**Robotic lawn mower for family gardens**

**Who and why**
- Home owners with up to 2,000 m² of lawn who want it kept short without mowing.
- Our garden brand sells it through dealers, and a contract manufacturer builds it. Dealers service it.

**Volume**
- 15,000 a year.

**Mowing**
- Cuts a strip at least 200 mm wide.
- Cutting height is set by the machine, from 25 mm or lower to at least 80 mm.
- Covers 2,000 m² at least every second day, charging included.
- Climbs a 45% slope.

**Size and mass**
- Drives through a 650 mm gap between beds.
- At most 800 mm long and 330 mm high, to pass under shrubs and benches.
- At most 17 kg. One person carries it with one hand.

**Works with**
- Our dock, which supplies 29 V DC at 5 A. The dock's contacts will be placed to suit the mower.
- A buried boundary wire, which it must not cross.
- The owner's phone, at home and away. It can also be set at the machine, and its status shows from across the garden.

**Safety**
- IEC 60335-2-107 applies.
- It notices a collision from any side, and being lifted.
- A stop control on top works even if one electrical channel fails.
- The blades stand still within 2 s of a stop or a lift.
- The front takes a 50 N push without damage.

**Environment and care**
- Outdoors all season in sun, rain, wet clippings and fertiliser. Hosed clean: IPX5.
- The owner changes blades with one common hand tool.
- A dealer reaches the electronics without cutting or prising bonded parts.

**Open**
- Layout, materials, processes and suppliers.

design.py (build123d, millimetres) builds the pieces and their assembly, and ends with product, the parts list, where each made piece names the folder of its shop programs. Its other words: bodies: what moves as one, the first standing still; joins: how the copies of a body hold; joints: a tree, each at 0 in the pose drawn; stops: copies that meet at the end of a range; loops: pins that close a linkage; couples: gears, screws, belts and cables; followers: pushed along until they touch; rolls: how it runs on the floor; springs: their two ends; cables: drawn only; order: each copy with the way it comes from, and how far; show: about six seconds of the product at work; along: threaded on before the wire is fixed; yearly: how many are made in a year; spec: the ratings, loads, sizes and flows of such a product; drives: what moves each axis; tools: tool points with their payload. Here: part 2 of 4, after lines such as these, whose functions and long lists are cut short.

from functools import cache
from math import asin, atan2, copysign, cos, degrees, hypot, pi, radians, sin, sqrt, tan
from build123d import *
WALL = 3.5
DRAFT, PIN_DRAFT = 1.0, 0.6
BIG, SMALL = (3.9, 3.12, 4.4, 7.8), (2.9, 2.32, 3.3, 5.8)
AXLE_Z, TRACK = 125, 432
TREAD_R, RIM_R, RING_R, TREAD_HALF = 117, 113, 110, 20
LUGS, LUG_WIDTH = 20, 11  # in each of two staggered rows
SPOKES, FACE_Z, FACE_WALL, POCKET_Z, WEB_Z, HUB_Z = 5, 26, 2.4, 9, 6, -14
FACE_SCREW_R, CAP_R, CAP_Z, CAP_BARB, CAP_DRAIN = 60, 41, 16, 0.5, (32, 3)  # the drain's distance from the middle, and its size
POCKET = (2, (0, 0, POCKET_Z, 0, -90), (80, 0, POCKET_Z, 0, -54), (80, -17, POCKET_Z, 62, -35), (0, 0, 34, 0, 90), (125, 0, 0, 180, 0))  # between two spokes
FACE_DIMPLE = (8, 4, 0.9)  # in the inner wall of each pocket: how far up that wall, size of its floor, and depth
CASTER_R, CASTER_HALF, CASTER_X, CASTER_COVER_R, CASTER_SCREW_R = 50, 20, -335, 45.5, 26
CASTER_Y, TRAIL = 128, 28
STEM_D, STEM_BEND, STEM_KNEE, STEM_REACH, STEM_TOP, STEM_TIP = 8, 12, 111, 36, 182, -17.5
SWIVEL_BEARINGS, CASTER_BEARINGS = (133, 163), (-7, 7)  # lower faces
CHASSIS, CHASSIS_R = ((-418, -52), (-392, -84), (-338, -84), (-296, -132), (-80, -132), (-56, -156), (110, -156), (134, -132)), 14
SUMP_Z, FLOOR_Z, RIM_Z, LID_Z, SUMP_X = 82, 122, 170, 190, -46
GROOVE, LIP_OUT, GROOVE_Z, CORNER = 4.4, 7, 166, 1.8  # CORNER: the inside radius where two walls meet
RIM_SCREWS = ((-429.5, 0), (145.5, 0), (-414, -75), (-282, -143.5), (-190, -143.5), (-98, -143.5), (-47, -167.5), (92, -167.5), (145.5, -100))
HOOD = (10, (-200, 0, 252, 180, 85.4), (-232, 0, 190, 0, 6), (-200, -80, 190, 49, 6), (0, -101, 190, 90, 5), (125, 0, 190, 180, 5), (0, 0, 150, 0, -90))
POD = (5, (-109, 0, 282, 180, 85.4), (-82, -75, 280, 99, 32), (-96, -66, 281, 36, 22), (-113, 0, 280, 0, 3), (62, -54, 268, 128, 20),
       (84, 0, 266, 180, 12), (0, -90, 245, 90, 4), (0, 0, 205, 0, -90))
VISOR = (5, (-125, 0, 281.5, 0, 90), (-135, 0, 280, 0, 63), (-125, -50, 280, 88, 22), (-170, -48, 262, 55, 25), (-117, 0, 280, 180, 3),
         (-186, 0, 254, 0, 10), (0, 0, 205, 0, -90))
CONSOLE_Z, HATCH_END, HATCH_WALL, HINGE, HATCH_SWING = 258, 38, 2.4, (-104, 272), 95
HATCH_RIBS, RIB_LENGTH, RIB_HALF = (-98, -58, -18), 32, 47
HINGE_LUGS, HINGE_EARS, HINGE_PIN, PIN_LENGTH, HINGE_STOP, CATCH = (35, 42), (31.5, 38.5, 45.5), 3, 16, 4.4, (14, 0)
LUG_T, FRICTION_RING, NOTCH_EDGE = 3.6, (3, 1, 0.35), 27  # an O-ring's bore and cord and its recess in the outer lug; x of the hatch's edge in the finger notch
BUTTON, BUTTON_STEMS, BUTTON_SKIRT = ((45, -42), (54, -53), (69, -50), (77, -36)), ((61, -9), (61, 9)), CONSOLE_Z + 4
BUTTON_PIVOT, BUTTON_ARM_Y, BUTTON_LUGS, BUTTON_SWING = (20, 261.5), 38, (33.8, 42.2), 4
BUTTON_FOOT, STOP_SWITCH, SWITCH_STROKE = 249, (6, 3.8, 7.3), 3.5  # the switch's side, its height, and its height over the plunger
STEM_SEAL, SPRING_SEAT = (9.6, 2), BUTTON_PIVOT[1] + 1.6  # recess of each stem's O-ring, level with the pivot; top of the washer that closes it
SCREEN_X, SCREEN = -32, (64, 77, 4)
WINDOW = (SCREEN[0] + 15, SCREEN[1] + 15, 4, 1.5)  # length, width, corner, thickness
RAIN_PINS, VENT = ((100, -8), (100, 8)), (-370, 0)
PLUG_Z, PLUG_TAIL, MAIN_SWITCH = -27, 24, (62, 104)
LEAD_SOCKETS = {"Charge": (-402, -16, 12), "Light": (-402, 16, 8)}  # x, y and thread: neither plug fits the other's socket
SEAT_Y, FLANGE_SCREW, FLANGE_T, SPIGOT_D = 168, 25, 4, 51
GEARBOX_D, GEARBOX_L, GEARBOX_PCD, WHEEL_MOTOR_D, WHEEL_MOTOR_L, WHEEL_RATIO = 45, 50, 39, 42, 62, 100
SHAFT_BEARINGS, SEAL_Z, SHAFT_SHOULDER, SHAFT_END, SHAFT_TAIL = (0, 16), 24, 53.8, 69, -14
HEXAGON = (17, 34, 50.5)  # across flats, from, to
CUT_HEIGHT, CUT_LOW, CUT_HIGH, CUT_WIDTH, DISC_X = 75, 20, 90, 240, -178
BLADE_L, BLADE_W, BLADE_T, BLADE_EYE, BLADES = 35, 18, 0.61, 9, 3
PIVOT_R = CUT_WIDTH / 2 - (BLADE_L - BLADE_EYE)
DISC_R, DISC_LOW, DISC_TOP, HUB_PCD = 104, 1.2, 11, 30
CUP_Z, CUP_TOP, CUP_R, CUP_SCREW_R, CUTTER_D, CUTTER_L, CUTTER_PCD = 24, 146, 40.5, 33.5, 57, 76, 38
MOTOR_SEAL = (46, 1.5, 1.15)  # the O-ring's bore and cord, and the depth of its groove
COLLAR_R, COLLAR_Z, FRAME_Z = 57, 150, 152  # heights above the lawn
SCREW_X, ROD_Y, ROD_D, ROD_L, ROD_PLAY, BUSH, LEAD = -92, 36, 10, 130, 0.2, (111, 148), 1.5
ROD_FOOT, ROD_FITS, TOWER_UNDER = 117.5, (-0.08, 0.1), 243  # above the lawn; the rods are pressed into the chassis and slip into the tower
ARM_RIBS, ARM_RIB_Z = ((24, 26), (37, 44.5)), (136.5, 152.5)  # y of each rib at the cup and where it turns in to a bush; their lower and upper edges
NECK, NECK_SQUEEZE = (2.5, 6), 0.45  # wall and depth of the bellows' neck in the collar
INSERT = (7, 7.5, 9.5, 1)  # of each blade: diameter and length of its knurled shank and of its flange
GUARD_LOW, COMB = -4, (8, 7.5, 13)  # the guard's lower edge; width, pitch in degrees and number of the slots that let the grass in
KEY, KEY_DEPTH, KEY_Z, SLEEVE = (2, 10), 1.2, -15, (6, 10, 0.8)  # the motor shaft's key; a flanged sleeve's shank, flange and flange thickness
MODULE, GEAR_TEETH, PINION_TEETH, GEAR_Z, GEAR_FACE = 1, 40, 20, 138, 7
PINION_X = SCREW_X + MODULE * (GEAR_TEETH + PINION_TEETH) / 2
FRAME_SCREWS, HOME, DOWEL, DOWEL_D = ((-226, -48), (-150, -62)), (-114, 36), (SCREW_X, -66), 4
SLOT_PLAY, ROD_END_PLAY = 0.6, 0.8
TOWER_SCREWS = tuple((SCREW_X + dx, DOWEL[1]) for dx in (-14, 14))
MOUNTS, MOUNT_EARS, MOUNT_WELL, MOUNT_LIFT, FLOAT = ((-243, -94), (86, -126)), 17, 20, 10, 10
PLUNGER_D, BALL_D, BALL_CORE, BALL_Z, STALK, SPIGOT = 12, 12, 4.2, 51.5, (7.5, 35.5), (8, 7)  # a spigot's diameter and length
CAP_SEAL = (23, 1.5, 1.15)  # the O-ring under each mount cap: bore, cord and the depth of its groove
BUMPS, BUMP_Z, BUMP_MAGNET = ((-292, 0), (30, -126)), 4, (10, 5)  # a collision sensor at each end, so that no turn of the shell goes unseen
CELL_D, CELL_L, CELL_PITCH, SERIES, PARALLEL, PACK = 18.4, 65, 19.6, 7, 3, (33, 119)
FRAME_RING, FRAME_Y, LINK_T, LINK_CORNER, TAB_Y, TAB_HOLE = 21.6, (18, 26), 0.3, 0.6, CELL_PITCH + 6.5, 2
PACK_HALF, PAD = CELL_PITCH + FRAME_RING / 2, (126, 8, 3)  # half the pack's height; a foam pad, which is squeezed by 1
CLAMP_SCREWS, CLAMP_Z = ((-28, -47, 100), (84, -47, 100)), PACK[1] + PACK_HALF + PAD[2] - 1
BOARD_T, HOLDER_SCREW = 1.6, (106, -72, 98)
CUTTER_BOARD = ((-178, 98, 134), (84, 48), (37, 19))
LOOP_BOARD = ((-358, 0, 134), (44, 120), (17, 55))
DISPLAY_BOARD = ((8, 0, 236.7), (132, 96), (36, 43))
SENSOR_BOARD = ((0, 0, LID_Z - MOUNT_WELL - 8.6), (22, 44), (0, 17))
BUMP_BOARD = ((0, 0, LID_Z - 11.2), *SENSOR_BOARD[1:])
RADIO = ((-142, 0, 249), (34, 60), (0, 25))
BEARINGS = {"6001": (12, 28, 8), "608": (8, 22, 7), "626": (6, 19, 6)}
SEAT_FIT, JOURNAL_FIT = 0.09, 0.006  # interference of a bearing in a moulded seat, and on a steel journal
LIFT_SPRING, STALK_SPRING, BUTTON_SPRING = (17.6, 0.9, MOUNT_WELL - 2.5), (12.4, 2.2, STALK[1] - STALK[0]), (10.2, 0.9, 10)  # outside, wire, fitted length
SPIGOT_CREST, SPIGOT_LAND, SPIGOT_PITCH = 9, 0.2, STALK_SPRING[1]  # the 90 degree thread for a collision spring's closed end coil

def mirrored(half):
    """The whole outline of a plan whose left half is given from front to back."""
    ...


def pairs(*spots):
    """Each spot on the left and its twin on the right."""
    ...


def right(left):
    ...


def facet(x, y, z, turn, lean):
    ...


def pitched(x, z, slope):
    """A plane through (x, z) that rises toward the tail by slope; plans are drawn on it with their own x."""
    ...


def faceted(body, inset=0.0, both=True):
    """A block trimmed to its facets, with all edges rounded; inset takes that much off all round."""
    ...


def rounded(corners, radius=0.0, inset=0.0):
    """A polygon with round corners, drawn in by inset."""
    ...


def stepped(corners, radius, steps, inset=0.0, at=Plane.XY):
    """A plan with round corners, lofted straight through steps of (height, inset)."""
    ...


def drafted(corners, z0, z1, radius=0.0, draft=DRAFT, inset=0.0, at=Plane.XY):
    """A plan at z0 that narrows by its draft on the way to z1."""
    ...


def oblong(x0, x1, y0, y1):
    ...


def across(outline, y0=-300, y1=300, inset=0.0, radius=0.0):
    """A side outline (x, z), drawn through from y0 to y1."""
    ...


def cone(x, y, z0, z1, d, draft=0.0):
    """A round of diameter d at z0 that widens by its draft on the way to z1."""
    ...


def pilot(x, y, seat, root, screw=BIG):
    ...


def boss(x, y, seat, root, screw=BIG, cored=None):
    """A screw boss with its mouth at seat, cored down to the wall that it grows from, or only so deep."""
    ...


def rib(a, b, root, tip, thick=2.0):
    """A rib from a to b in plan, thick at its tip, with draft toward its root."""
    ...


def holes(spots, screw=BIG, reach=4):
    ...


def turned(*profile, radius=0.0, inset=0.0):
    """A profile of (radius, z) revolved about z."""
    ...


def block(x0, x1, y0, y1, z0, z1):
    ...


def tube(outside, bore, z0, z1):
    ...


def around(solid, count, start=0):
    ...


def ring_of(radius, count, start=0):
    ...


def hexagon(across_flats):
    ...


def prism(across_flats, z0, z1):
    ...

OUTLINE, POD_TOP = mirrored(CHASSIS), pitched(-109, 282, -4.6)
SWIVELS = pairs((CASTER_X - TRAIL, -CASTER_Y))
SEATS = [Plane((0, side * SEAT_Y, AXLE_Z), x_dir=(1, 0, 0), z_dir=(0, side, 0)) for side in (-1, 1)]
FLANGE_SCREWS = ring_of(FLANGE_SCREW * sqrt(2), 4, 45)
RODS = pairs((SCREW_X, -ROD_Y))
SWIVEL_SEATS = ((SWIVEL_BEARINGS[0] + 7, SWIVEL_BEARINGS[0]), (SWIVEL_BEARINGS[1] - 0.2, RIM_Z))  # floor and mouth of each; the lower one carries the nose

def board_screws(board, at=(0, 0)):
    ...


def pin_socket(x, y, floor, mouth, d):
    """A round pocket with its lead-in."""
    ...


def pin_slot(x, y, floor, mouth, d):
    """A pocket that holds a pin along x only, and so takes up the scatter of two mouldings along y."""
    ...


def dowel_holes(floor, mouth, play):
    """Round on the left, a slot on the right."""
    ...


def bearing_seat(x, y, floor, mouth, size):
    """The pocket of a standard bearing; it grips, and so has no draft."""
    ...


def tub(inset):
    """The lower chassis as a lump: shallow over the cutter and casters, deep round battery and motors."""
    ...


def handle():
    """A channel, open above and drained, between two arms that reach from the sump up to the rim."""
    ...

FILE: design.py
@cache
def lower_chassis_body():
    """The lower chassis without the two motor seats."""
    floor, sump, under = FLOOR_Z + WALL, SUMP_Z + WALL, GROOVE_Z - WALL
    with BuildPart() as room:
        add(tub(WALL))
        posts = [boss(x, y, FRAME_Z, FLOOR_Z) for x, y in pairs(*FRAME_SCREWS, *TOWER_SCREWS)]
        posts += [boss(*s, FLOOR_Z, SMALL) for s in board_screws(CUTTER_BOARD) + board_screws(LOOP_BOARD)]
        posts += [boss(*s, SUMP_Z) for s in pairs(*CLAMP_SCREWS, HOLDER_SCREW)]
        posts += [cone(x, y, CUT_LOW + BUSH[0], FLOOR_Z, ROD_D + 6, DRAFT) for x, y in RODS]
        posts += [cone(x, y, FRAME_Z + 2 * WALL + 1, FLOOR_Z, DOWEL_D - 0.1, PIN_DRAFT) for x, y in pairs(DOWEL)]  # locate the height frame and the tower
        posts += [cone(DISC_X, 0, COLLAR_Z, FLOOR_Z, 2 * COLLAR_R + 6, DRAFT)]
        add(posts, mode=Mode.SUBTRACT)
        ribs = [rib((x, -170), (x, 170), FLOOR_Z, floor + 5) for x in (-320, -280, -250)] + [rib((-320, y), (-250, y), FLOOR_Z, floor + 4.5) for y in (-40, 0, 40)]
        ribs += [rib((x, side * (CELL_L / 2 + 0.6)), (x, side * 170), SUMP_Z, sump + 13) for x in (-14, 14, 40) for side in (-1, 1)]
        ribs += [rib((-50, side * 22), (104, side * 22), SUMP_Z, PACK[1] - PACK_HALF, 2.4) for side in (-1, 1)]
        ribs += [rib((x, -30), (x, 30), SUMP_Z, PACK[1] - 12) for x in (PACK[0] + side * (3 * CELL_PITCH + FRAME_RING / 2 + 1.3) for side in (-1, 1))]
        ribs += [rib((x - 11.5, y), (x + 11.5, y), FLOOR_Z, FRAME_Z - 1) for x, y in pairs(DOWEL)]
        ribs += [rib((PINION_X - 4, 0), (PINION_X + 4, 0), FLOOR_Z, GEAR_Z - 0.8)]  # keeps the pinion on its shaft
        add(ribs, mode=Mode.SUBTRACT)
    with BuildPart() as part:
        add(tub(0))
        add([drafted(OUTLINE, RIM_Z, under, CHASSIS_R, DRAFT, -LIP_OUT), handle()])
        add([cone(x, y, RIM_Z, RIM_Z - 13, BIG[3] + 3, -DRAFT) for x, y in pairs(*RIM_SCREWS)])
        for x, y in SWIVELS:  # outriggers of the casters
            side = copysign(1, y)
            add(drafted([(x - 12, side * 88), (x - 16, y + side * 16), (x + 16, y + side * 16), (x + 56, side * 124), (x + 24, side * 88)], RIM_Z, RIM_Z - WALL, 4))
            add(cone(x, y, RIM_Z, SWIVEL_BEARINGS[0], 29, -DRAFT))
            add([rib((x, y), end, RIM_Z - 1, SWIVEL_BEARINGS[0] + 4, 2.4) for end in ((x - 7, side * 80), (x + 22, side * 80), (x + 54, side * 112))])
        add([cone(x, y, FLOOR_Z + 1, ROD_FOOT - WALL, ROD_D + 6.5, -DRAFT) for x, y in RODS])
        add(room.part, mode=Mode.SUBTRACT)
        add([pin_socket(x, y, ROD_FOOT, CUT_LOW + BUSH[0], ROD_D + ROD_FITS[0]) for x, y in RODS], mode=Mode.SUBTRACT)
        add(drafted(OUTLINE, RIM_Z, GROOVE_Z, CHASSIS_R, DRAFT, -GROOVE) - drafted(OUTLINE, GROOVE_Z, RIM_Z, CHASSIS_R, DRAFT, 0.1), mode=Mode.SUBTRACT)
        add([pilot(x, y, RIM_Z, RIM_Z - 14) for x, y in pairs(*RIM_SCREWS)], mode=Mode.SUBTRACT)
        add(cone(DISC_X, 0, COLLAR_Z, FLOOR_Z - 1, 2 * COLLAR_R, DRAFT), mode=Mode.SUBTRACT)
        for x, y in SWIVELS:
            add([*(bearing_seat(x, y, *seat, "608") for seat in SWIVEL_SEATS), cone(x, y, SWIVEL_BEARINGS[0], RIM_Z, 19, PIN_DRAFT)], mode=Mode.SUBTRACT)
        add([cone(x, y, FLOOR_Z, floor, d + 0.2) for x, y, d in LEAD_SOCKETS.values()] + [cone(*MAIN_SWITCH, SUMP_Z, sump, 20)], mode=Mode.SUBTRACT)
    return part.part


def make_lower_chassis():
    wall = SEAT_Y + CHASSIS[5][1]  # from the seat's face in to the wall at the rim
    with BuildPart() as part:
        add(lower_chassis_body())
        for seat in SEATS:
            ring = cone(0, 0, 0, -wall - 4, SPIGOT_D + 8, PIN_DRAFT).fuse(*(cone(x, y, 0, -wall - 4, BIG[3] + 1, PIN_DRAFT) for x, y in FLANGE_SCREWS))
            ring = ring.fuse(*(rib((0, 0), end, -wall - 4, -1) for end in FLANGE_SCREWS))
            add(seat * ring - tub(1))
            add([seat * pilot(x, y, 0, -wall) for x, y in FLANGE_SCREWS], mode=Mode.SUBTRACT)
            add(seat * turned((0, 0), (SPIGOT_D / 2 + 1.65, 0), (SPIGOT_D / 2 + 1.65, -2.7), (SPIGOT_D / 2 + 0.3, -2.7), (SPIGOT_D / 2, -24), (0, -24)),
                mode=Mode.SUBTRACT)
    return part.part


def make_chassis_seal():
    with BuildPart() as part:
        with BuildSketch(Plane.XY.offset(GROOVE_Z)):
            add(rounded(OUTLINE, CHASSIS_R, 0.3 - GROOVE))
            add(rounded(OUTLINE, CHASSIS_R, -0.1), mode=Mode.SUBTRACT)
        extrude(amount=3.5, dir=(0, 0, 1))
    return part.part


def lid(inset):
    """The upper chassis as a lump: lid, hood and console."""
    pod = faceted(POD, inset) - across([(-130, CONSOLE_Z), (HATCH_END, CONSOLE_Z), (HATCH_END + 1, 300), (-130, 300)], inset=-inset)
    pod += drafted(oblong(-128, -100, -52, 52), 230, CONSOLE_Z - inset, 0, DRAFT, inset)
    hood = (faceted(HOOD, inset) + pod + faceted(VISOR, inset)).split(Plane.XY.offset(RIM_Z + 5)).solid()
    deck = drafted(OUTLINE, RIM_Z - inset, LID_Z - inset, CHASSIS_R, 1.5, inset)
    body = deck.fillet(CORNER + WALL - inset, deck.faces().sort_by(Axis.Z)[-1].edges()) + hood
    top = body.faces().filter_by_position(Axis.Z, LID_Z - inset - 0.01, LID_Z - inset + 0.01).sort_by(SortBy.AREA)[-1]
    return body.fillet(CORNER + inset, top.inner_wires().edges())


@cache
def upper_chassis_body():
    """The upper chassis without the hinges' pin holes."""
    mounts, (hinge_x, hinge_z), sunk = pairs(*MOUNTS), HINGE, LID_Z - MOUNT_WELL
    with BuildPart() as room:
        add(lid(WALL))
        add([cone(x + side * MOUNT_EARS, y, LID_Z - 12, LID_Z, SMALL[3] + 4.4, DRAFT) for x, y in mounts for side in (-1, 1)], mode=Mode.SUBTRACT)
        add([boss(x, y, z + BOARD_T, z + 42, SMALL) for x, y, z in board_screws(DISPLAY_BOARD) + board_screws(RADIO)], mode=Mode.SUBTRACT)
        add(drafted(mirrored([(HATCH_END + 5, BUTTON[0][1]), *BUTTON[1:]]), 280, CONSOLE_Z - WALL, 7, DRAFT, -3.7), mode=Mode.SUBTRACT)
        add([rib((BUTTON[-1][0], 0), (BUTTON[-1][0] + 14, 0), 275, CONSOLE_Z - WALL, 10)], mode=Mode.SUBTRACT)
        add([rib((hinge_x - 24, y), (hinge_x + 34, y), 285, CONSOLE_Z - 2 * WALL, 2.4) for y in (-HINGE_EARS[1], HINGE_EARS[1])], mode=Mode.SUBTRACT)
        add([cone(x, y, BUTTON_FOOT, CONSOLE_Z, 14.5, DRAFT) for x, y in BUTTON_STEMS] + [cone(x, y, 220, 235, 7, DRAFT) for x, y in RAIN_PINS], mode=Mode.SUBTRACT)
        add([rib((x, -170), (x, 170), LID_Z, LID_Z - 9) & block(-500, -240, -200, 200, 0, 300) for x in (-392, -348, -310, -275)], mode=Mode.SUBTRACT)
    with BuildPart() as part:
        add(lid(0))
        add(drafted(OUTLINE, RIM_Z, RIM_Z + WALL, CHASSIS_R, DRAFT, -LIP_OUT))
        add([cone(x, y, RIM_Z, RIM_Z + WALL, BIG[3] + 3, -DRAFT) for x, y in pairs(*RIM_SCREWS)])
        add(room.part, mode=Mode.SUBTRACT)
        add([cone(x, y, sunk - 2.5, LID_Z - 1, 25, DRAFT) for x, y in mounts])
        add([boss(x, y, z + BOARD_T, LID_Z - 1, SMALL) for at in mounts for x, y, z in board_screws(SENSOR_BOARD, at)])
        add([cone(x, y, z + BOARD_T, LID_Z - 1, SMALL[3], PIN_DRAFT) for at in BUMPS for x, y, z in board_screws(BUMP_BOARD, at)])
        add([pilot(x, y, z + BOARD_T, LID_Z - 1.2, SMALL) for at in BUMPS for x, y, z in board_screws(BUMP_BOARD, at)], mode=Mode.SUBTRACT)
        add(drafted(OUTLINE, RIM_Z, RIM_Z - 1.6, CHASSIS_R, DRAFT, 1.2 - GROOVE) - drafted(OUTLINE, RIM_Z - 1.6, RIM_Z, CHASSIS_R, DRAFT, -1.2))  # tongue
        add(holes((x, y, RIM_Z) for x, y in pairs(*RIM_SCREWS)), mode=Mode.SUBTRACT)
        add([cone(x, y, sunk, LID_Z, 20.2, PIN_DRAFT) for x, y in mounts], mode=Mode.SUBTRACT)
        add([Pos(x, y) * tube(CAP_SEAL[0] + 3.8, CAP_SEAL[0] - 0.2, LID_Z - CAP_SEAL[2], LID_Z) for x, y in mounts], mode=Mode.SUBTRACT)
        add([pilot(x + side * MOUNT_EARS, y, LID_Z, LID_Z - 9, SMALL) for x, y in mounts for side in (-1, 1)], mode=Mode.SUBTRACT)
        add(drafted(mirrored(BUTTON), 280, CONSOLE_Z, 7, DRAFT, -1.2), mode=Mode.SUBTRACT)
        add(drafted(oblong(HATCH_END - 2, BUTTON[1][0], -BUTTON_ARM_Y - 3.5, BUTTON_ARM_Y + 3.5), 280, CONSOLE_Z), mode=Mode.SUBTRACT)  # for its arms and a finger
        add(rib((BUTTON[-1][0], 0), (BUTTON[-1][0] + 16, 0), 280, CONSOLE_Z, 5), mode=Mode.SUBTRACT)  # drains the button's pocket
        (pivot_x, pivot_z), (recess, deep) = BUTTON_PIVOT, STEM_SEAL
        add([rib((pivot_x - 4, side * y), (pivot_x + 4, side * y), CONSOLE_Z - 1, pivot_z + 3.8, LUG_T) for y in BUTTON_LUGS for side in (-1, 1)])
        add([cone(x, y, pivot_z, CONSOLE_Z - 1, 14.5, DRAFT) for x, y in BUTTON_STEMS])
        flared = turned((0, BUTTON_FOOT), (4.8, BUTTON_FOOT), (3.95, pivot_z - deep), (recess / 2, pivot_z - deep), (recess / 2, pivot_z), (0, pivot_z))
        add([Pos(x, y) * flared for x, y in BUTTON_STEMS], mode=Mode.SUBTRACT)  # the stems swing in their bores and only the O-rings touch them
        add([cone(x, y, 220, 235, 3.1) for x, y in RAIN_PINS] + [cone(*VENT, LID_Z - WALL, LID_Z, 12)], mode=Mode.SUBTRACT)
        opening = oblong(SCREEN_X - SCREEN[0] / 2, SCREEN_X + SCREEN[0] / 2, -SCREEN[1] / 2, SCREEN[1] / 2)
        add(drafted(opening, CONSOLE_Z - WALL, CONSOLE_Z, 0, -DRAFT, -0.5), mode=Mode.SUBTRACT)
        gusset = across([(hinge_x - 9, CONSOLE_Z - 2), (hinge_x + 20, CONSOLE_Z - 2), (hinge_x + 3, hinge_z + 6), (hinge_x - 9, hinge_z + 6)])
        add([rib((hinge_x - 3.1, side * y), (hinge_x + 22, side * y), CONSOLE_Z - 1, hinge_z + 4, LUG_T) & gusset for y in HINGE_LUGS for side in (-1, 1)])
        x = hinge_x + HINGE_STOP + 1.6  # a web across each pair of lugs stops the ears of the open hatch
        add([rib((x, side * (HINGE_EARS[0] - 2)), (x, side * (HINGE_EARS[-1] + 2)), CONSOLE_Z - 1, hinge_z - 5.3, 3.2) for side in (-1, 1)])
        add(cone(*CATCH, CONSOLE_Z + 3, CONSOLE_Z - 1, 9.6, DRAFT) - cone(*CATCH, CONSOLE_Z, CONSOLE_Z + 3, 6.1))
    return part.part


def hinge_bore(d, y0, y1, at=HINGE):
    return Solid.make_cylinder(d / 2, y1 - y0, Plane((at[0], y0, at[1]), z_dir=(0, 1, 0)))


def lug_pins(reach):
    """The pin holes in the left lugs, out to y = -reach: the hatch's, with the recess of its friction ring, and the stop button's."""
    bore, cord, recess = FRICTION_RING
    hatch = hinge_bore(HINGE_PIN, -reach, 3 - HINGE_LUGS[0]) + hinge_bore(bore + 2 * cord + 0.5, -reach, recess - HINGE_LUGS[1] - LUG_T / 2)
    return [hatch, hinge_bore(HINGE_PIN, -reach, 3 - BUTTON_LUGS[0], BUTTON_PIVOT)]


def make_upper_chassis():
    with BuildPart() as part:
        add(upper_chassis_body())
        add([pin for left in lug_pins(HINGE_EARS[-1]) for pin in (left, right(left))], mode=Mode.SUBTRACT)
    return part.part


@cache
def hatch_body():
    """The hatch without its pin holes."""
    hinge_x, hinge_z = HINGE
    with BuildPart() as room:
        add(faceted(POD, HATCH_WALL))
        add(cone(*CATCH, CONSOLE_Z + 3.3, 280, 9.4, DRAFT) - cone(*CATCH, CONSOLE_Z, 280, 6.1), mode=Mode.SUBTRACT)
    with BuildPart() as part:
        add(faceted(POD))
        for x in HATCH_RIBS:
            plan = mirrored([(x, 16 - RIB_HALF), (x + 16, -RIB_HALF), (x + RIB_LENGTH, 1 - RIB_HALF)])
            add(stepped(plan, 4, ((-2.2, -1.5), (0, 0)), at=pitched(x, POD_TOP.intersect(Axis((x, 0, 0), (0, 0, 1))).Z + 1.7, -7.4)))
        add(room.part, mode=Mode.SUBTRACT)
        add(across([(-120, 300), (-120, hinge_z + 4), (hinge_x - 6, hinge_z + 4), (hinge_x - 1, CONSOLE_Z + 3), (hinge_x + 8, CONSOLE_Z), (HATCH_END - 0.6, CONSOLE_Z),
                    (HATCH_END - 1.5, 300)]), mode=Mode.INTERSECT)
        heel = [(hinge_x + u, hinge_z - HINGE_STOP - u * tan(radians(HATCH_SWING - 90))) for u in (-10, 2)]
        ear = across([*heel, (hinge_x + 48, hinge_z + 6), (hinge_x + 48, 290), (hinge_x - 10, 290)])
        ear -= block(-130, 0, -60, 60, hinge_z + 4, 290) - faceted(POD, 1)
        add([rib((hinge_x - 7.2, side * y), (hinge_x + 46, side * y), 285, hinge_z - 5, 2.4) & ear for y in HINGE_EARS for side in (-1, 1)])
        add(drafted(mirrored([(NOTCH_EDGE, -24), (HATCH_END + 8, -38)]), 260, 280, 2, -DRAFT), mode=Mode.SUBTRACT)  # finger notch
    return part.part


def make_hatch():
    with BuildPart() as part:
        add(hatch_body())
        add(hinge_bore(HINGE_PIN + 0.25, -80, 80), mode=Mode.SUBTRACT)  # open in the side walls
    return part.part


@cache
def stop_button_body():
    """The button without its pin holes. Two arms hinge it under the hatch, and crossed ribs keep it from twisting, so both stems go down wherever it is pressed."""
    plan, (pivot_x, pivot_z), (front, rear) = mirrored(BUTTON), BUTTON_PIVOT, (BUTTON[0][0], BUTTON[-1][0])

    def cap(inset):
        bevel = stepped(plan, 7, ((-20, -2.5), (1.5 - inset / 2, -2.5), (7.6 - inset, 3 - inset / 2)), inset, POD_TOP)
        return drafted(plan, BUTTON_SKIRT - 1, 285, 7, DRAFT, inset - 0.2) & bevel

    arm = across([(pivot_x - 3.2, pivot_z - 3), (pivot_x + 3, pivot_z - 3), (front - 3, BUTTON_SKIRT - 1.6), (front - 1, BUTTON_SKIRT), (front + 1.2, BUTTON_SKIRT),
                  (front + 1.2, BUTTON_SKIRT + 7), (HATCH_END, BUTTON_SKIRT + 5), (pivot_x - 3, pivot_z + 3.2)])
    with BuildPart() as room:
        add(cap(2))
        for y, tip in ((-28, BUTTON_SKIRT + 1), (0, SPRING_SEAT + SWITCH_STROKE + 0.5), (28, BUTTON_SKIRT + 1)):
            add([rib((front + 1, y - way * 15), (rear - 1, y + way * 15), 280, tip, 1.2) for way in (-1, 1)], mode=Mode.SUBTRACT)
        add([cone(x, y, SPRING_SEAT + BUTTON_SPRING[2], 280, 10.4, PIN_DRAFT) for x, y in BUTTON_STEMS], mode=Mode.SUBTRACT)
    with BuildPart() as part:
        add(cap(0))
        add(room.part, mode=Mode.SUBTRACT)
        split(bisect_by=Plane.XY.offset(BUTTON_SKIRT))
        add([rib((pivot_x - 3, y), (front + 2, y), CONSOLE_Z, 270, 3.8) & arm for y in (-BUTTON_ARM_Y, BUTTON_ARM_Y)])
        add([cone(x, y, BUTTON_FOOT, SPRING_SEAT + BUTTON_SPRING[2] + 1, 7, PIN_DRAFT) for x, y in BUTTON_STEMS])
        add([pilot(x, y, BUTTON_FOOT, 273, SMALL) for x, y in BUTTON_STEMS], mode=Mode.SUBTRACT)
    return part.part


def make_stop_button():
    with BuildPart() as part:
        add(stop_button_body())
        add(hinge_bore(HINGE_PIN + 0.2, -60, 60, BUTTON_PIVOT), mode=Mode.SUBTRACT)
    return part.part


def make_display_window():
    with BuildPart() as part:
        with BuildSketch():
            RectangleRounded(*WINDOW[:3])
        extrude(amount=WINDOW[3])
    return part.part


# ---------------------------------------------------------------- drive wheels; z points outward from the wheel's middle
FACE_SCREWS = ring_of(FACE_SCREW_R, SPOKES, -90)


def make_drive_wheel():
    """The wheel's body; its front shows as the pale ring. A blind hexagon in the hub takes the shaft's torque."""
    back, lip = -TREAD_HALF, TREAD_HALF + 1
    with BuildPart() as part:
        add(turned((0, WEB_Z), (96, WEB_Z), (106.5, lip), (RING_R - 0.8, lip), (RING_R, lip - 1), (RING_R + 0.1, lip - 3.5), (RIM_R - 0.4, lip - 3.5), (RIM_R, back),
                   (RIM_R - 3, back), (RIM_R - 3.8, lip - 6.5), (106, lip - 6.5), (97.8, WEB_Z - 3.5), (13.3, WEB_Z - 3.5), (13, HUB_Z), (0, HUB_Z)))
        add(around(rib((12, 0), (40, 0), WEB_Z - 1, HUB_Z + 2), 2 * SPOKES))
        add(around(rib((39, 0), (RIM_R - 2, 0), lip - 5, HUB_Z + 6, 1.8) - turned((0, WEB_Z - 1), (97, WEB_Z - 1), (106, lip - 3), (0, lip)), 2 * SPOKES))
        add(cone(0, 0, HUB_Z + 1, WEB_Z - 1, 82, PIN_DRAFT) - cone(0, 0, HUB_Z + 1, WEB_Z - 1, 78, -PIN_DRAFT))
        add([drafted(hexagon(HEXAGON[0] + 0.12), WEB_Z - 3.5, HUB_Z, 0, -PIN_DRAFT), cone(0, 0, WEB_Z - 3.5, WEB_Z, 12.2, PIN_DRAFT)], mode=Mode.SUBTRACT)
        add(holes((x, y, WEB_Z) for x, y in FACE_SCREWS), mode=Mode.SUBTRACT)
    return part.part


def make_tread():
    """Moulded over the wheel; two staggered rows of notched lugs."""
    root, tip, half = TREAD_R - 1.5, AXLE_Z - 0.1, LUG_WIDTH / 2
    lug = [(root, -half - 0.6), (tip, 0.5 - half), (tip, -1.2), (tip - 2.5, -0.8), (tip - 2.5, 0.8), (tip, 1.2), (tip, half - 0.5), (root, half + 0.6)]
    with BuildPart() as part:
        add(turned((RING_R + 0.015, TREAD_HALF - 0.5), (TREAD_R - 1.5, TREAD_HALF - 0.5), (TREAD_R - 0.2, TREAD_HALF - 2), (TREAD_R + 0.2, 0),
                   (TREAD_R - 0.2, -TREAD_HALF),
                   (RIM_R, -TREAD_HALF), (RIM_R - 0.4, TREAD_HALF - 2.5), (RING_R + 0.1, TREAD_HALF - 2.5)))
        for side, start in ((1, -90 - 90 / LUGS), (-1, -90 + 90 / LUGS)):
            add(around(drafted(lug, 0, side * (TREAD_HALF - 2.5), 0, PIN_DRAFT), LUGS, start))
    return part.part


def make_wheel_face():
    """The dark face: five spokes between five pockets that widen toward the rim."""
    def dish(inset):
        outline = rounded([(-9, -9), (-9, CAP_Z), (CAP_R + 3, CAP_Z), (50, FACE_Z), (71, FACE_Z), (112, 16), (112, -9)], 3.2, inset)
        with BuildPart() as body:
            with BuildSketch(Plane.XZ):
                add(outline)
                split(bisect_by=Plane.YZ)
            revolve(axis=Axis.Z)
            add(around(faceted(POCKET, -inset), SPOKES, 90), mode=Mode.SUBTRACT)
        return body.part

    with BuildPart() as room:
        add(dish(FACE_WALL))
        add([boss(x, y, WEB_Z, FACE_Z) for x, y in FACE_SCREWS], mode=Mode.SUBTRACT)
    with BuildPart() as part:
        add(dish(0))
        add(room.part, mode=Mode.SUBTRACT)
        add(turned((0, WEB_Z), (95.6, WEB_Z), (102.8, 16.3), (102.6, 30), (0, 30)), mode=Mode.INTERSECT)
        add(cone(0, 0, CAP_Z - FACE_WALL, CAP_Z, 2 * CAP_R + 0.1, DRAFT), mode=Mode.SUBTRACT)
        up, size, depth = FACE_DIMPLE
        add(around(facet(*POCKET[2]) * cone(0, -up, depth, -0.5, size, 50), SPOKES, 90), mode=Mode.SUBTRACT)
    return part.part


def make_hub_cap():
    """Its skirt stands on the wheel, and five barbs on it snap behind the face; a hook in the drain pulls it off."""
    under, top = CAP_Z - FACE_WALL, FACE_Z + 1.5
    crest = under - 0.5
    barb = turned((CAP_R - 1, under), (CAP_R + CAP_BARB - 0.05, under), (CAP_R + CAP_BARB, crest), (CAP_R - 0.3, crest - 2.5), (CAP_R - 1, crest - 2.5))
    with BuildPart() as part:
        add(turned((0, top), (21, top), (22, top - 0.8), (23.5, top - 0.8), (25, top - 4.5), (38, top - 3), (CAP_R - 0.5, top - 3), (CAP_R - 0.1, crest),
                   (CAP_R - 0.2, WEB_Z), (CAP_R - 1.6, WEB_Z), (CAP_R - 2.3, top - 5.2), (23.5, top - 6.7), (22, top - 2.8), (0, top - 2)))
        add(around(barb & stepped(oblong(30, 50, -3, 3), 0, ((crest - 3, 1), (crest, 0), (crest + 1, 0.3))), SPOKES, -90))
        add(cone(0, -CAP_DRAIN[0], FACE_Z - 6, top, CAP_DRAIN[1], 3), mode=Mode.SUBTRACT)
    return part.part


FLANGE_SEATS = ((SHAFT_BEARINGS[0] + 8, SHAFT_BEARINGS[0]), (SHAFT_BEARINGS[1], SEAL_Z + 7))  # floor and mouth of each
GEARBOX_SCREWS, SCREW_SEAL = ring_of(GEARBOX_PCD / 2, 4, 45), (5.3, 0.8)  # the recess of the O-ring round each screw


def make_motor_flange():
    """Carries the gearbox behind, and two 6001 bearings and a lip seal in its nose."""
    with BuildPart() as part:
        add(drafted(oblong(-31, 31, -31, 31), 0, FLANGE_T, 6))
        add(turned((0, 0), (16.75, 0), (16.45, SEAL_Z + 7), (0, SEAL_Z + 7)))
        add(turned((GEARBOX_D / 2 + 0.05, 0), (SPIGOT_D / 2, 0), (SPIGOT_D / 2 - 0.1, -7.4), (SPIGOT_D / 2 - 0.6, -8), (GEARBOX_D / 2 + 0.6, -8),
                   (GEARBOX_D / 2 + 0.15, -7.4)))
        add(around(across([(15.5, FLANGE_T - 1), (29, FLANGE_T - 1), (15.5, 24)], -2, 2) & rib((15, 0), (30, 0), 0, 25), 4))
        add(cone(0, 0, 0, SEAL_Z + 7, 24.5, DRAFT), mode=Mode.SUBTRACT)
        add(holes((x, y, 0) for x, y in FLANGE_SCREWS), mode=Mode.SUBTRACT)
        add([cone(x, y, 0, FLANGE_T, 3.3) + cone(x, y, 0, SCREW_SEAL[1], SCREW_SEAL[0]) for x, y in GEARBOX_SCREWS], mode=Mode.SUBTRACT)
        add([bearing_seat(0, 0, *seat, "6001") for seat in FLANGE_SEATS], mode=Mode.SUBTRACT)
        add(cone(0, 0, SEAL_Z - 0.5, SEAL_Z + 7, BEARINGS["6001"][1], 0.8), mode=Mode.SUBTRACT)  # the seal's rubber takes up the draft
    return part.part


# Turned outlines as (radius, z), each from its end to the middle; grooves as (radius, from, to); flats as (offset, from, to).
SHAFT_INNER = ((4.5, SHAFT_TAIL), (5, SHAFT_TAIL + 0.5), (5, -3.5), (5.5, -3.5), (6 + JOURNAL_FIT / 2, -3), (6 + JOURNAL_FIT / 2, SEAL_Z), (7, SEAL_Z),
               (7.5, SEAL_Z + 1), (7.5, HEXAGON[1]), (8, HEXAGON[1]), (10, HEXAGON[1] + 1))
SHAFT_OUTER = ((4, SHAFT_END), (5, SHAFT_END - 1), (5, SHAFT_SHOULDER), (5.8, SHAFT_SHOULDER), (6, SHAFT_SHOULDER - 0.4), (6, HEXAGON[2]), (8.2, HEXAGON[2]),
               (10, HEXAGON[2] - 1))
SHAFT_GROOVE, SHAFT_RELIEF, TAIL_FLATS = (4.5, -1.15, 0), (4, SHAFT_SHOULDER, SHAFT_SHOULDER + 2.5), (4, SHAFT_TAIL, -3.5)


def spindle(one_end, other_end, *grooves):
    body = turned((0, one_end[0][1]), *one_end, *(p for p in reversed(other_end) if p != one_end[-1]), (0, other_end[0][1]))
    return body.cut(*(turned(*oblong(r, r + 4, z0, z1)) for r, z0, z1 in grooves))


def flat(offset, *ends):
    return block(offset, offset + 5, -8, 8, *sorted(ends))


def make_wheel_shaft():
    """Flats at the tail take the gearbox's torque, the hexagon gives it to the wheel; M10 at the tip."""
    with BuildPart() as part:
        add(spindle(SHAFT_INNER, SHAFT_OUTER, SHAFT_GROOVE, SHAFT_RELIEF))
        add(prism(HEXAGON[0], SHAFT_TAIL, SHAFT_END), mode=Mode.INTERSECT)
        add(around(flat(*TAIL_FLATS), 2), mode=Mode.SUBTRACT)
    return part.part


# ---------------------------------------------------------------- casters
CASTER_SCREWS = ring_of(CASTER_SCREW_R, 3, -90)
CASTER_SEATS = ((-CASTER_BEARINGS[0] - 7, -CASTER_BEARINGS[0]), (0.2 - CASTER_BEARINGS[1], -CASTER_BEARINGS[1] - 7))  # floor and mouth of each
STEM_PATH = [(0, 0, STEM_TOP), (0, 0, STEM_KNEE), (0, STEM_REACH, STEM_KNEE), (TRAIL, STEM_REACH, CASTER_R), (TRAIL, STEM_TIP, CASTER_R)]


def make_caster_stem():
    """One bent rod is swivel, arm and axle; M8 at both ends."""
    with BuildPart() as part:
        with BuildLine():
            FilletPolyline(*STEM_PATH, radius=STEM_BEND)
        with BuildSketch(Plane.XY.offset(STEM_TOP)):
            Circle(STEM_D / 2)
        sweep()
    return part.part

def make_caster_wheel():
    """z points to the cover's side."""
    r, half, (near, far) = CASTER_R, CASTER_HALF, (-z for z in CASTER_BEARINGS)
    with BuildPart() as part:
        with BuildSketch(Plane.XZ):
            with BuildLine():
                Polyline((r - 3, half), (CASTER_COVER_R + 0.4, half), (CASTER_COVER_R + 0.05, -8), (14.3, -8), (14, near), (0, near), (0, far - 7),
                         (14, far - 7), (14.1, -11.5), (r - 4.2, -11.5), (r - 4, -half), (r - 2, -half))
                TangentArc((r - 2, -half), (r - 0.3, 2 - half), tangent=(1, 0))
                Polyline((r - 0.3, 2 - half), (r, -10), (r - 0.5, half - 3))
                TangentArc((r - 0.5, half - 3), (r - 3, half), tangent=(-0.02, 1))
            make_face()
            fillet([v for v in vertices() if -12 < v.Y < -7 and v.X < r - 1], 1.8)
        revolve(axis=Axis.Z)
        add([boss(x, y, half - 7, -9, SMALL) for x, y in CASTER_SCREWS])
        add(around(rib((13, 0), (r - 3, 0), -9, 4, 1.8), 3, 90))
        add([*(bearing_seat(0, 0, *seat, "608") for seat in CASTER_SEATS), cone(0, 0, far, near, 19, PIN_DRAFT)], mode=Mode.SUBTRACT)
    return part.part


def make_caster_cover():
    half, seat = CASTER_HALF, CASTER_HALF - 5
    with BuildPart() as part:
        add(turned((0, half + 1.5), (CASTER_COVER_R - 8, half + 1), (CASTER_COVER_R - 1, half + 0.4), (CASTER_COVER_R, half - 1.6), (CASTER_COVER_R - 8, half - 1.2),
                   (0, half - 0.7)))
        add([cone(x, y, seat - 2, half, 11.6, DRAFT) for x, y in CASTER_SCREWS])
        add([cone(x, y, seat, half + 2, 8, DRAFT) for x, y in CASTER_SCREWS] + holes(((x, y, seat) for x, y in CASTER_SCREWS), SMALL), mode=Mode.SUBTRACT)
    return part.part


# ---------------------------------------------------------------- cutter; z = 0 at the blades, the disc's axis at the origin
ARM_X, LEAD_NOTCH = SCREW_X - DISC_X, -9
CUP_SCREWS, PIVOTS, HUB_SCREWS = ring_of(CUP_SCREW_R, 4), ring_of(PIVOT_R, BLADES), ring_of(HUB_PCD / 2, 3, 60)
CUTTER_SCREWS, NUT_SCREWS = ring_of(CUTTER_PCD / 2, 4, 45), pairs((ARM_X, -12))


def make_motor_cup():
    """The cutter motor stands on its floor; the arm at its rim, ribbed above and below, rides on the two guide rods."""
    floor, under, (home_x, home_y) = CUP_Z + 4, CUP_TOP - 3.5, HOME
    with BuildPart() as part:
        add(cone(0, 0, CUP_TOP, CUP_Z, 2 * CUP_R, -PIN_DRAFT))
        add([cone(0, 0, CUP_TOP, z, 2 * CUP_R + 1.4, -4.5) for z in (CUP_TOP - 16, ARM_RIB_Z[1])])
        add(drafted(mirrored([(0, -39.5), (ARM_X + 10, -ROD_Y - 13.5), (ARM_X + 12, -24)]), CUP_TOP, under, 3))
        for near, far in ARM_RIBS:
            root, knee = Vector(sqrt((CUP_R - 2) ** 2 - near ** 2), near), Vector(ARM_X - 14, far)
            end = Vector(ARM_X, ROD_Y) + (knee - (ARM_X, ROD_Y)).normalized() * (ROD_D / 2 + 2)
            outline = [tuple(p + (0, dy))[:2] for dy, line in ((-1.5, (root, knee, end)), (1.5, (end, knee, root))) for p in line]
            ribs = [drafted(outline, z, CUP_TOP, 0, -PIN_DRAFT) for z in ARM_RIB_Z]
            add(ribs + [right(r) for r in ribs])
        for side in (-1, 1):
            add([cone(ARM_X, side * ROD_Y, CUP_TOP, z, ROD_D + 7.5, -PIN_DRAFT) for z in BUSH])
            add(cone(ARM_X, side * ROD_Y, BUSH[1], ARM_RIB_Z[1], ROD_D + 7.2, DRAFT), mode=Mode.SUBTRACT)  # room for the tower's socket
        add([cone(x, y, CUP_TOP, CUP_TOP - 9, SMALL[3] + 1, -DRAFT) for x, y in NUT_SCREWS] + [cone(home_x - DISC_X, home_y, CUP_TOP, CUP_TOP - 8.5, 10, -DRAFT)])
        add(cone(0, 0, ARM_RIB_Z[1], floor, 2 * CUP_R - 6, -PIN_DRAFT), mode=Mode.SUBTRACT)
        add([cone(x, y, floor + 10, floor - 1, BIG[3], PIN_DRAFT) for x, y in CUP_SCREWS])
        add([cone(x, y, CUP_Z, CUP_Z - 2, 7) for x, y in CUP_SCREWS])  # the guard is clamped against these, not against the bellows
        add([pilot(x, y, CUP_Z - 2, floor + 7.5) for x, y in CUP_SCREWS] + [pilot(x, y, CUP_TOP, CUP_TOP - 9, SMALL) for x, y in NUT_SCREWS], mode=Mode.SUBTRACT)
        add(tube(MOTOR_SEAL[0] + 3.6, MOTOR_SEAL[0] - 0.5, floor - MOTOR_SEAL[2], floor), mode=Mode.SUBTRACT)
        add([cone(0, 0, CUP_Z, floor, 25.1)] + holes((x, y, floor) for x, y in CUTTER_SCREWS), mode=Mode.SUBTRACT)
        r, (low, high) = (ROD_D + ROD_PLAY) / 2, BUSH
        bore = turned((0, low), (r + 0.5, low), (r, low + 0.6), (r, high - 0.6), (r + 0.5, high), (0, high))
        add([Pos(ARM_X, side * ROD_Y) * bore for side in (-1, 1)], mode=Mode.SUBTRACT)
        add([cone(ARM_X, 0, under, CUP_TOP, 14.2), cone(home_x - DISC_X, home_y, CUP_TOP - 8.5, CUP_TOP - 5.5, 6.1)], mode=Mode.SUBTRACT)
        add(drafted(oblong(LEAD_NOTCH - 8, LEAD_NOTCH + 8, 28, 50), ARM_RIB_Z[1], CUP_TOP - 9, 0, 11), mode=Mode.SUBTRACT)  # notch for the motor's lead
    return part.part


NUT_OUTLINE = ((6.5, -9), (7, -8.5), (7, 0), (15.5, 0), (15.5, 3))
SCREW_FOOT, SCREW_SEAT, SCREW_TOP = GEAR_Z - 3, FRAME_Z + WALL, TOWER_UNDER - 0.3
SCREW_LOWER = ((2.6, SCREW_FOOT), (3 + JOURNAL_FIT / 2, SCREW_FOOT + 0.4), (3 + JOURNAL_FIT / 2, SCREW_SEAT), (4, SCREW_SEAT), (4, SCREW_SEAT + 2), (5, SCREW_SEAT + 3))
SCREW_UPPER = ((2.6, SCREW_TOP + 6), (3, SCREW_TOP + 5.6), (3, SCREW_TOP), (4, SCREW_TOP), (5, SCREW_TOP - 1))
SCREW_GROOVE, SCREW_FLAT = (2.5, GEAR_Z - 0.75, GEAR_Z), (2, SCREW_FOOT, GEAR_Z + GEAR_FACE + 0.2)


def make_lift_nut():
    """M10 through; its flange is screwed to the cup's arm."""
    with BuildPart() as part:
        add(turned((0, NUT_OUTLINE[0][1]), *NUT_OUTLINE, (0, NUT_OUTLINE[-1][1])))
        with Locations((0, 0, 3)):
            Hole(5)
            with Locations(*[(0, y) for _, y in NUT_SCREWS]):
                Hole(SMALL[2] / 2)
    return part.part


def make_lead_screw():
    """M10 between two journals; the gear sits on the flat of the lower one. z is the height above the lawn."""
    with BuildPart() as part:
        add(spindle(SCREW_LOWER, SCREW_UPPER, SCREW_GROOVE))
        add(flat(*SCREW_FLAT), mode=Mode.SUBTRACT)
    return part.part


def gear_outline(teeth, backlash=0.15):
    """Involute teeth of 20 degrees."""
    pitch = MODULE * teeth / 2
    base, root, tip = pitch * cos(radians(20)), pitch - 1.25 * MODULE, pitch + MODULE

    def flank_at(r, middle, side):
        roll = sqrt(max(r / base, 1) ** 2 - 1)
        angle = middle + side * ((pi * MODULE / 2 - backlash) / (2 * pitch) + tan(radians(20)) - radians(20) - roll + atan2(roll, 1))
        return Vector(r * cos(angle), r * sin(angle))

    edges, start = [], max(base, root)
    for k in range(teeth):
        middle, following = 2 * pi * k / teeth, 2 * pi * (k + 1) / teeth
        for side in (-1, 1):
            edges.append(Edge.make_three_point_arc(*(flank_at(r, middle, side) for r in (start, pitch, tip))))
            edges += [Edge.make_line(flank_at(root, middle, side), flank_at(start, middle, side))] if start > root else []
        edges += [Edge.make_line(flank_at(tip, middle, -1), flank_at(tip, middle, 1)), Edge.make_line(flank_at(root, middle, 1), flank_at(root, following, -1))]
    return Face(Wire(edges))


def spur_gear(teeth, bore, flat):
    """Rim, web and hub of even thickness, on a bore with a flat."""
    with BuildPart() as part:
        with BuildSketch():
            add(gear_outline(teeth))
        extrude(amount=GEAR_FACE, dir=(0, 0, 1))
        rim, hub = MODULE * teeth / 2 - 3.6, bore / 2 + 2.2
        add(turned((hub, 2.5), (rim, 2.5), (rim + 0.1, GEAR_FACE), (hub - 0.1, GEAR_FACE)), mode=Mode.SUBTRACT)
        add(cone(0, 0, 0, GEAR_FACE, bore) - block(flat, 5, -5, 5, 0, GEAR_FACE), mode=Mode.SUBTRACT)
    return part.part


def make_height_gear():
    return spur_gear(GEAR_TEETH, 6.12, 2.06)


def make_height_pinion():
    return spur_gear(PINION_TEETH, 3.92, 1.46)


FRAME_SEAT = (SCREW_SEAT - 6, SCREW_SEAT)  # floor and mouth


def make_height_frame():
    """Its spigot squeezes the bellows' neck into the chassis's collar; it carries the lead screw's bearing and the height motor."""
    z0, z1, spigot, tip = FRAME_Z, FRAME_Z + WALL, COLLAR_R - NECK[0] + NECK_SQUEEZE, COLLAR_Z - NECK[1]
    with BuildPart() as part:
        add(drafted(mirrored([(-241, -20), (-232, -54), (-196, -66), (-146, -71), (-71, -75), (-67, -26), (-47, -14)]), z0, z1, 5))
        add(Pos(DISC_X, 0) * turned((spigot - 3.2, z0), (spigot - 3, tip), (spigot - 0.9, tip), (spigot - 0.05, tip + 1.5), (spigot + 0.05, z0)))
        add([cone(SCREW_X, 0, z0 + 1, z1 - 8.4, 24.4, -DRAFT), cone(*HOME, z0 + 1, z0 - 8, 10.4, -DRAFT)])
        add([cone(DISC_X, 0, z0, z1 + 2, 2 * CUP_R + 3, DRAFT), bearing_seat(SCREW_X, 0, *FRAME_SEAT, "626"), cone(SCREW_X, 0, z1 - 9, z1, 14, DRAFT)],
            mode=Mode.SUBTRACT)
        add([cone(x, y, z0, z1, ROD_D + 10, DRAFT) for x, y in RODS] + [cone(PINION_X, 0, z0, z1, 7.1), cone(*HOME, z0 - 8, z1, 6.05, PIN_DRAFT)], mode=Mode.SUBTRACT)
        add(holes((x, y, z0) for x, y in pairs(*FRAME_SCREWS, *TOWER_SCREWS)) + holes(pairs((PINION_X, -8.5, z0)), SMALL), mode=Mode.SUBTRACT)
        add(dowel_holes(z1, z0, 0.15), mode=Mode.SUBTRACT)
    return part.part


def make_guide_tower():
    """Holds the upper ends of the guide rods and the lead screw; its sockets are the top stop."""
    foot, stop, rod_top, (x, y) = FRAME_Z + WALL, CUT_HIGH + BUSH[1], ROD_FOOT + ROD_L + ROD_END_PLAY, DOWEL
    top = rod_top + 2

    def arch(inset):
        sections = []
        for z in (foot, top - inset):
            long, wide = 21 - (z - foot) * tan(radians(3.5)), 61 - (z - foot) * tan(radians(1.5))
            sections.append(Pos(x, 0, z) * rounded(oblong(-long, long, -wide, wide), 7, inset).outer_wire())
        return Solid.make_loft(sections, ruled=True)

    with BuildPart() as part:
        add(arch(0))
        add(drafted(oblong(x - 19.5, x + 19.5, y - 6.5, 6.5 - y), foot, foot + WALL, 4))
        add(arch(WALL), mode=Mode.SUBTRACT)
        add(stepped(oblong(x - 30, x + 30, -51.5, 51.5), 0, ((foot, 0), (TOWER_UNDER, 1.2))), mode=Mode.SUBTRACT)
        add([cone(*rod, stop, top - 1, ROD_D + 6, DRAFT) for rod in RODS] + [cone(x, 0, TOWER_UNDER, top - 1, 11, DRAFT)])
        add([pin_slot(*rod, rod_top, stop, ROD_D + ROD_FITS[1]) for rod in RODS] + [pin_socket(x, 0, top, TOWER_UNDER, 6.2)], mode=Mode.SUBTRACT)
        add(holes((x, y, foot) for x, y in pairs(*TOWER_SCREWS)) + dowel_holes(foot + WALL, foot, 0.1), mode=Mode.SUBTRACT)
    return part.part


def folds(inner, outer, z0, z1, count, wall):
    """The section of a bellows' folds as two zigzags: the inside upward, the outside downward."""
    line = [((inner, outer)[k % 2], z0 + (z1 - z0) * k / count) for k in range(count + 1)]
    width = wall * hypot(1, (outer - inner) * count / (z1 - z0))
    return line, [(r + width, z) for r, z in reversed(line)]


def make_cutter_bellows():
    """Its neck seals between the collar and the height frame's spigot, its lower flange between cup and guard; all are drawn unsqueezed."""
    top, bore = COLLAR_Z - CUT_HEIGHT, COLLAR_R - NECK[0]
    neck = top - NECK[1] - 0.5
    inside, outside = folds(CUP_R + 2, COLLAR_R - 4.5, CUP_Z + 2, neck - 2, 11, 1.2)
    with BuildPart() as part:
        add(turned((26, CUP_Z - 2.4), (26, CUP_Z), (CUP_R + 2, CUP_Z), *inside, (bore, neck), (bore, top + 2.3), (COLLAR_R + 3, top + 2.3), (COLLAR_R + 3, top),
                   (COLLAR_R, top), (COLLAR_R, neck), *outside, (outside[-1][0], CUP_Z - 2.4)))
        add([cone(x, y, CUP_Z - 3, CUP_Z, 6.7) for x, y in CUP_SCREWS], mode=Mode.SUBTRACT)
    return part.part


def make_blade_guard():
    """Its skirt reaches below the blades and their screws; in front it is a comb, too narrow for a finger."""
    top, skirt, (wide, pitch, slots) = CUP_Z - 2, CUT_WIDTH / 2 + 4, COMB
    slot = drafted(oblong(skirt - 3, skirt + 6, -wide / 2, wide / 2), GUARD_LOW, 6, 0, 4)
    with BuildPart() as part:
        add(turned((24, top), (52, top), (skirt, 15), (skirt + 2.7, 12.5), (skirt + 3.7, GUARD_LOW), (skirt + 0.7, GUARD_LOW), (skirt - 0.3, 11), (skirt - 1.5, 12.2),
                   (51.8, top - WALL), (24.1, top - WALL)))
        add(around(rib((50, 0), (skirt - 4, 0), 14.6, top - 0.5, 1.8) - turned((0, 0), (0, top - 1), (52, top - 1), (skirt, 14), (skirt, 0)), 12))
        add(holes((x, y, top) for x, y in CUP_SCREWS), mode=Mode.SUBTRACT)
        add([slot.rotate(Axis.Z, 180 + pitch * (k - (slots - 1) / 2)) for k in range(slots)], mode=Mode.SUBTRACT)
    return part.part


def make_cutting_disc():
    """At each pivot a knurled insert is pressed in from above; the blade's screw, which has a locking patch, is tightened against its end."""
    low, top = DISC_LOW, DISC_TOP
    with BuildPart() as part:
        add(turned((HUB_PILOT / 2 + 0.05, top), (28, top), (56, low + 4), (DISC_R - 3, low + 4), (DISC_R - 2.8, low + 7), (DISC_R - 0.3, low + 7), (DISC_R, low),
                   (55.3, low), (27.3, top - 4), (HUB_PILOT / 2 + 0.1, top - 4)))
        add([cone(x, y, low + INSERT[1], low + 1, 2 * INSERT[0], DRAFT) for x, y in PIVOTS])
        add([pin_socket(x, y, low, low + INSERT[1], INSERT[0] - SEAT_FIT) for x, y in PIVOTS], mode=Mode.SUBTRACT)
        add(holes((x, y, top) for x, y in HUB_SCREWS), mode=Mode.SUBTRACT)
    return part.part


HUB_BORE, HUB_PILOT, HUB_FOOT = 8, 16, -3.5
HUB_LOWER = ((HUB_PILOT / 2 - 0.5, HUB_FOOT), (HUB_PILOT / 2, HUB_FOOT + 0.5), (HUB_PILOT / 2, 0), (20, 0), (20, 6))
HUB_UPPER, HUB_KEYWAY = ((8.5, 13), (9, 12.5), (9, 6), (20, 6)), HUB_BORE / 2 + 1  # the keyway's floor, from the axis
BLADE_ANGLE, BLADE_HOLE, BLADE_CORNER = 20, 6.2, 1
BLADE_SCREW, BLADE_KEY = ((0, 2.4), (4.3, 2.4), (5, 1.7), (5, 0), (3, 0), (3, -DISC_LOW), (2, -DISC_LOW), (2, -11), (0, -11)), (3, 2)  # outline; key and its depth


def make_disc_hub():
    """Keyed to the motor's 8 mm shaft and drawn against its shoulder by an end screw; three M4 hold the disc; all four have thread locker. z = 0 on the disc."""
    with BuildPart() as part:
        add(spindle(HUB_LOWER, HUB_UPPER))
        with Locations((0, 0, HUB_UPPER[0][1])):
            Hole(HUB_BORE / 2)
            with Locations(*HUB_SCREWS):
                Hole(2)
        add(block(0, HUB_KEYWAY, -KEY[0] / 2, KEY[0] / 2, HUB_FOOT, HUB_UPPER[0][1]), mode=Mode.SUBTRACT)  # for a DIN 6885 key
    return part.part


def make_blade():
    """Ground on both long edges, so that it cuts either way; the pivot is the origin."""
    half, bevel = BLADE_W / 2, BLADE_T / tan(radians(BLADE_ANGLE))
    with BuildPart() as part:
        with BuildSketch(Plane.YZ.offset(-BLADE_EYE)):
            Polygon((-half, 0), (half, 0), (half - bevel, BLADE_T), (bevel - half, BLADE_T), align=None)
        extrude(amount=BLADE_L)
        add(drafted(oblong(-BLADE_EYE, BLADE_L - BLADE_EYE, -half, half), 0, 1, BLADE_CORNER, 0), mode=Mode.INTERSECT)
        Hole(BLADE_HOLE / 2, 2)
    return part.part


def make_blade_screw():
    """An M4 shoulder screw; z = 0 under its head."""
    with BuildPart() as part:
        add(turned(*BLADE_SCREW))
        with BuildSketch(Plane.XY.offset(BLADE_SCREW[0][1])):
            RegularPolygon(BLADE_KEY[0] / 2, 6, major_radius=False)
        extrude(amount=-BLADE_KEY[1], mode=Mode.SUBTRACT)
    return part.part


# ---------------------------------------------------------------- shell mounts; z = 0 on the lid
PLUNGER_CORE = ((0, -MOUNT_WELL), (3.08, -MOUNT_WELL), (3.05, 3 - MOUNT_WELL), (2.6, 3 - MOUNT_WELL), (1.8, STALK[0] + 4.5), (0, STALK[0] + 4.5))


def spigot_thread(z, turns=1, play=0.0):
    """The right-hand rib that lies between a collision spring's end coil and the next; it rises from z."""
    root, crest, land = SPIGOT[0] / 2 - 0.1, SPIGOT_CREST / 2, SPIGOT_LAND / 2
    section = rounded(((root, z - land - crest + root), (crest, z - land), (crest, z + land), (root, z + land + crest - root)), inset=-play)
    return Solid.sweep(Plane.XZ * section, Edge.make_helix(SPIGOT_PITCH, turns * SPIGOT_PITCH, root, (0, 0, z)), is_frenet=True)


def make_mount_plunger():
    """Its magnet leaves the Hall sensor under the lid when the shell is lifted. The spring's end coil is screwed under the thread of its spigot."""
    foot, seat, r, tip = -MOUNT_WELL, STALK[0], SPIGOT[0] / 2, STALK[0] + SPIGOT[1]
    with BuildPart() as part:
        add(turned((0, foot), (9.7, foot), (9.7, foot + 2.5), (PLUNGER_D / 2, foot + 2.5), (PLUNGER_D / 2, seat), (r, seat), (r, tip - 0.7), (r - 0.7, tip), (0, tip)))
        add(spigot_thread(seat + SPIGOT_PITCH / 2))
        add(turned(*PLUNGER_CORE), mode=Mode.SUBTRACT)
    return part.part


def make_mount_cap():
    """Guides the plunger; the end of its sleeve is the stop of the lift."""
    stop, bore = 2.5 - MOUNT_WELL + MOUNT_LIFT, PLUNGER_D / 2
    with BuildPart() as part:
        add(drafted(mirrored([(-MOUNT_EARS - 5, -4), (-6, -14), (6, -14), (MOUNT_EARS + 5, -4)]), 0, 2.5, 3))
        add(turned((0, stop), (bore + 1.6, stop), (bore + 1.7, 1), (11, 1), (10.9, 7), (9.3, 7), (9.2, 2.5), (bore + 1.6, 2.5), (bore + 1.5, 7), (0, 7)))
        add(cone(0, 0, stop, 7, 2 * bore + 0.6, -PIN_DRAFT), mode=Mode.SUBTRACT)
        add(holes(((side * MOUNT_EARS, 0, 0) for side in (-1, 1)), SMALL), mode=Mode.SUBTRACT)
    return part.part


def make_ball_post():
    """Its spigot has the same thread for the spring's upper end coil."""
    foot, collar, r = STALK[1] - SPIGOT[1], STALK[1], SPIGOT[0] / 2
    with BuildPart() as part:
        add(turned((0, foot), (r - 0.7, foot), (r, foot + 0.7), (r, collar), (9, collar), (9, collar + 3.5), (3.4, collar + 3.5), (3.4, BALL_Z), (0, BALL_Z)))
        add(spigot_thread(collar - 1.5 * SPIGOT_PITCH))
        with Locations((0, 0, BALL_Z)):
            Sphere(BALL_D / 2)
        add(cone(0, 0, foot, BALL_Z + 2.5, BALL_CORE, -PIN_DRAFT), mode=Mode.SUBTRACT)
    return part.part


def make_mount_socket():
    """Its soft lip snaps under the ball, and its dome lies on it; z = 0 at the ball's centre."""
    r = BALL_D / 2
    with BuildPart() as part:
        add(drafted(mirrored([(-MOUNT_EARS - 6, -5), (-7, -11), (7, -11), (MOUNT_EARS + 6, -5)]), 0, WALL, 3))
        add(turned((0, -7), (r + 1.9, -7), (r + 2.3, 0), (r + 2.3, WALL), (r, r + 1), (3, r + 2.5), (0, r + 2.5)))
        with Locations((0, 0, -0.08)):
            Sphere(r + 0.08, mode=Mode.SUBTRACT)
        add(turned((0, -7), (r + 0.6, -7), (r - 0.9, -3.9), (r - 0.9, 0), (0, 0)), mode=Mode.SUBTRACT)
        add([cone(side * MOUNT_EARS, 0, 0, WALL, 6) for side in (-1, 1)], mode=Mode.SUBTRACT)  # for the sleeves that the screws clamp through
    return part.part


def make_mount_bellows():
    inside, outside = folds(10.8, 14.5, 8, STALK[1] - 2, 8, 1)
    with BuildPart() as part:
        add(turned((10.8, 2.5), *inside, (8.8, STALK[1]), (8.8, STALK[1] + 3.5), (10.2, STALK[1] + 3.5), (10.2, STALK[1] + 0.6), *outside, (outside[-1][0], 2.5)))
    return part.part


# ---------------------------------------------------------------- battery and boards
CELLS = [((i - (SERIES - 1) / 2) * CELL_PITCH, (k - (PARALLEL - 1) / 2) * CELL_PITCH) for i in range(SERIES) for k in range(PARALLEL)]


def make_cell_frame():
    depth = FRAME_Y[1] - FRAME_Y[0]
    with BuildPart() as part:
        add([cone(x, y, 0, depth, FRAME_RING, -DRAFT) for x, y in CELLS])
        add([cone(x, y, 0, depth, CELL_D + 0.04, DRAFT) for x, y in CELLS], mode=Mode.SUBTRACT)
    return part.part


def link_outline(columns):
    """A weld strip over that many columns of cells, with a solder tab on top."""
    x, y = (columns - 1) * CELL_PITCH / 2 + 4, CELL_PITCH + 4
    return [(-x, -y), (x, -y), (x, y), (2.5, y), (2.5, y + 5), (-2.5, y + 5), (-2.5, y), (-x, y)]


def weld_strip(columns):
    with BuildPart() as part:
        with BuildSketch():
            add(rounded(link_outline(columns), LINK_CORNER))
            with Locations((0, TAB_Y)):
                Circle(TAB_HOLE / 2, mode=Mode.SUBTRACT)
        extrude(amount=LINK_T, dir=(0, 0, 1))
    return part.part


def make_cell_link():
    return weld_strip(2)


def make_end_link():
    return weld_strip(1)
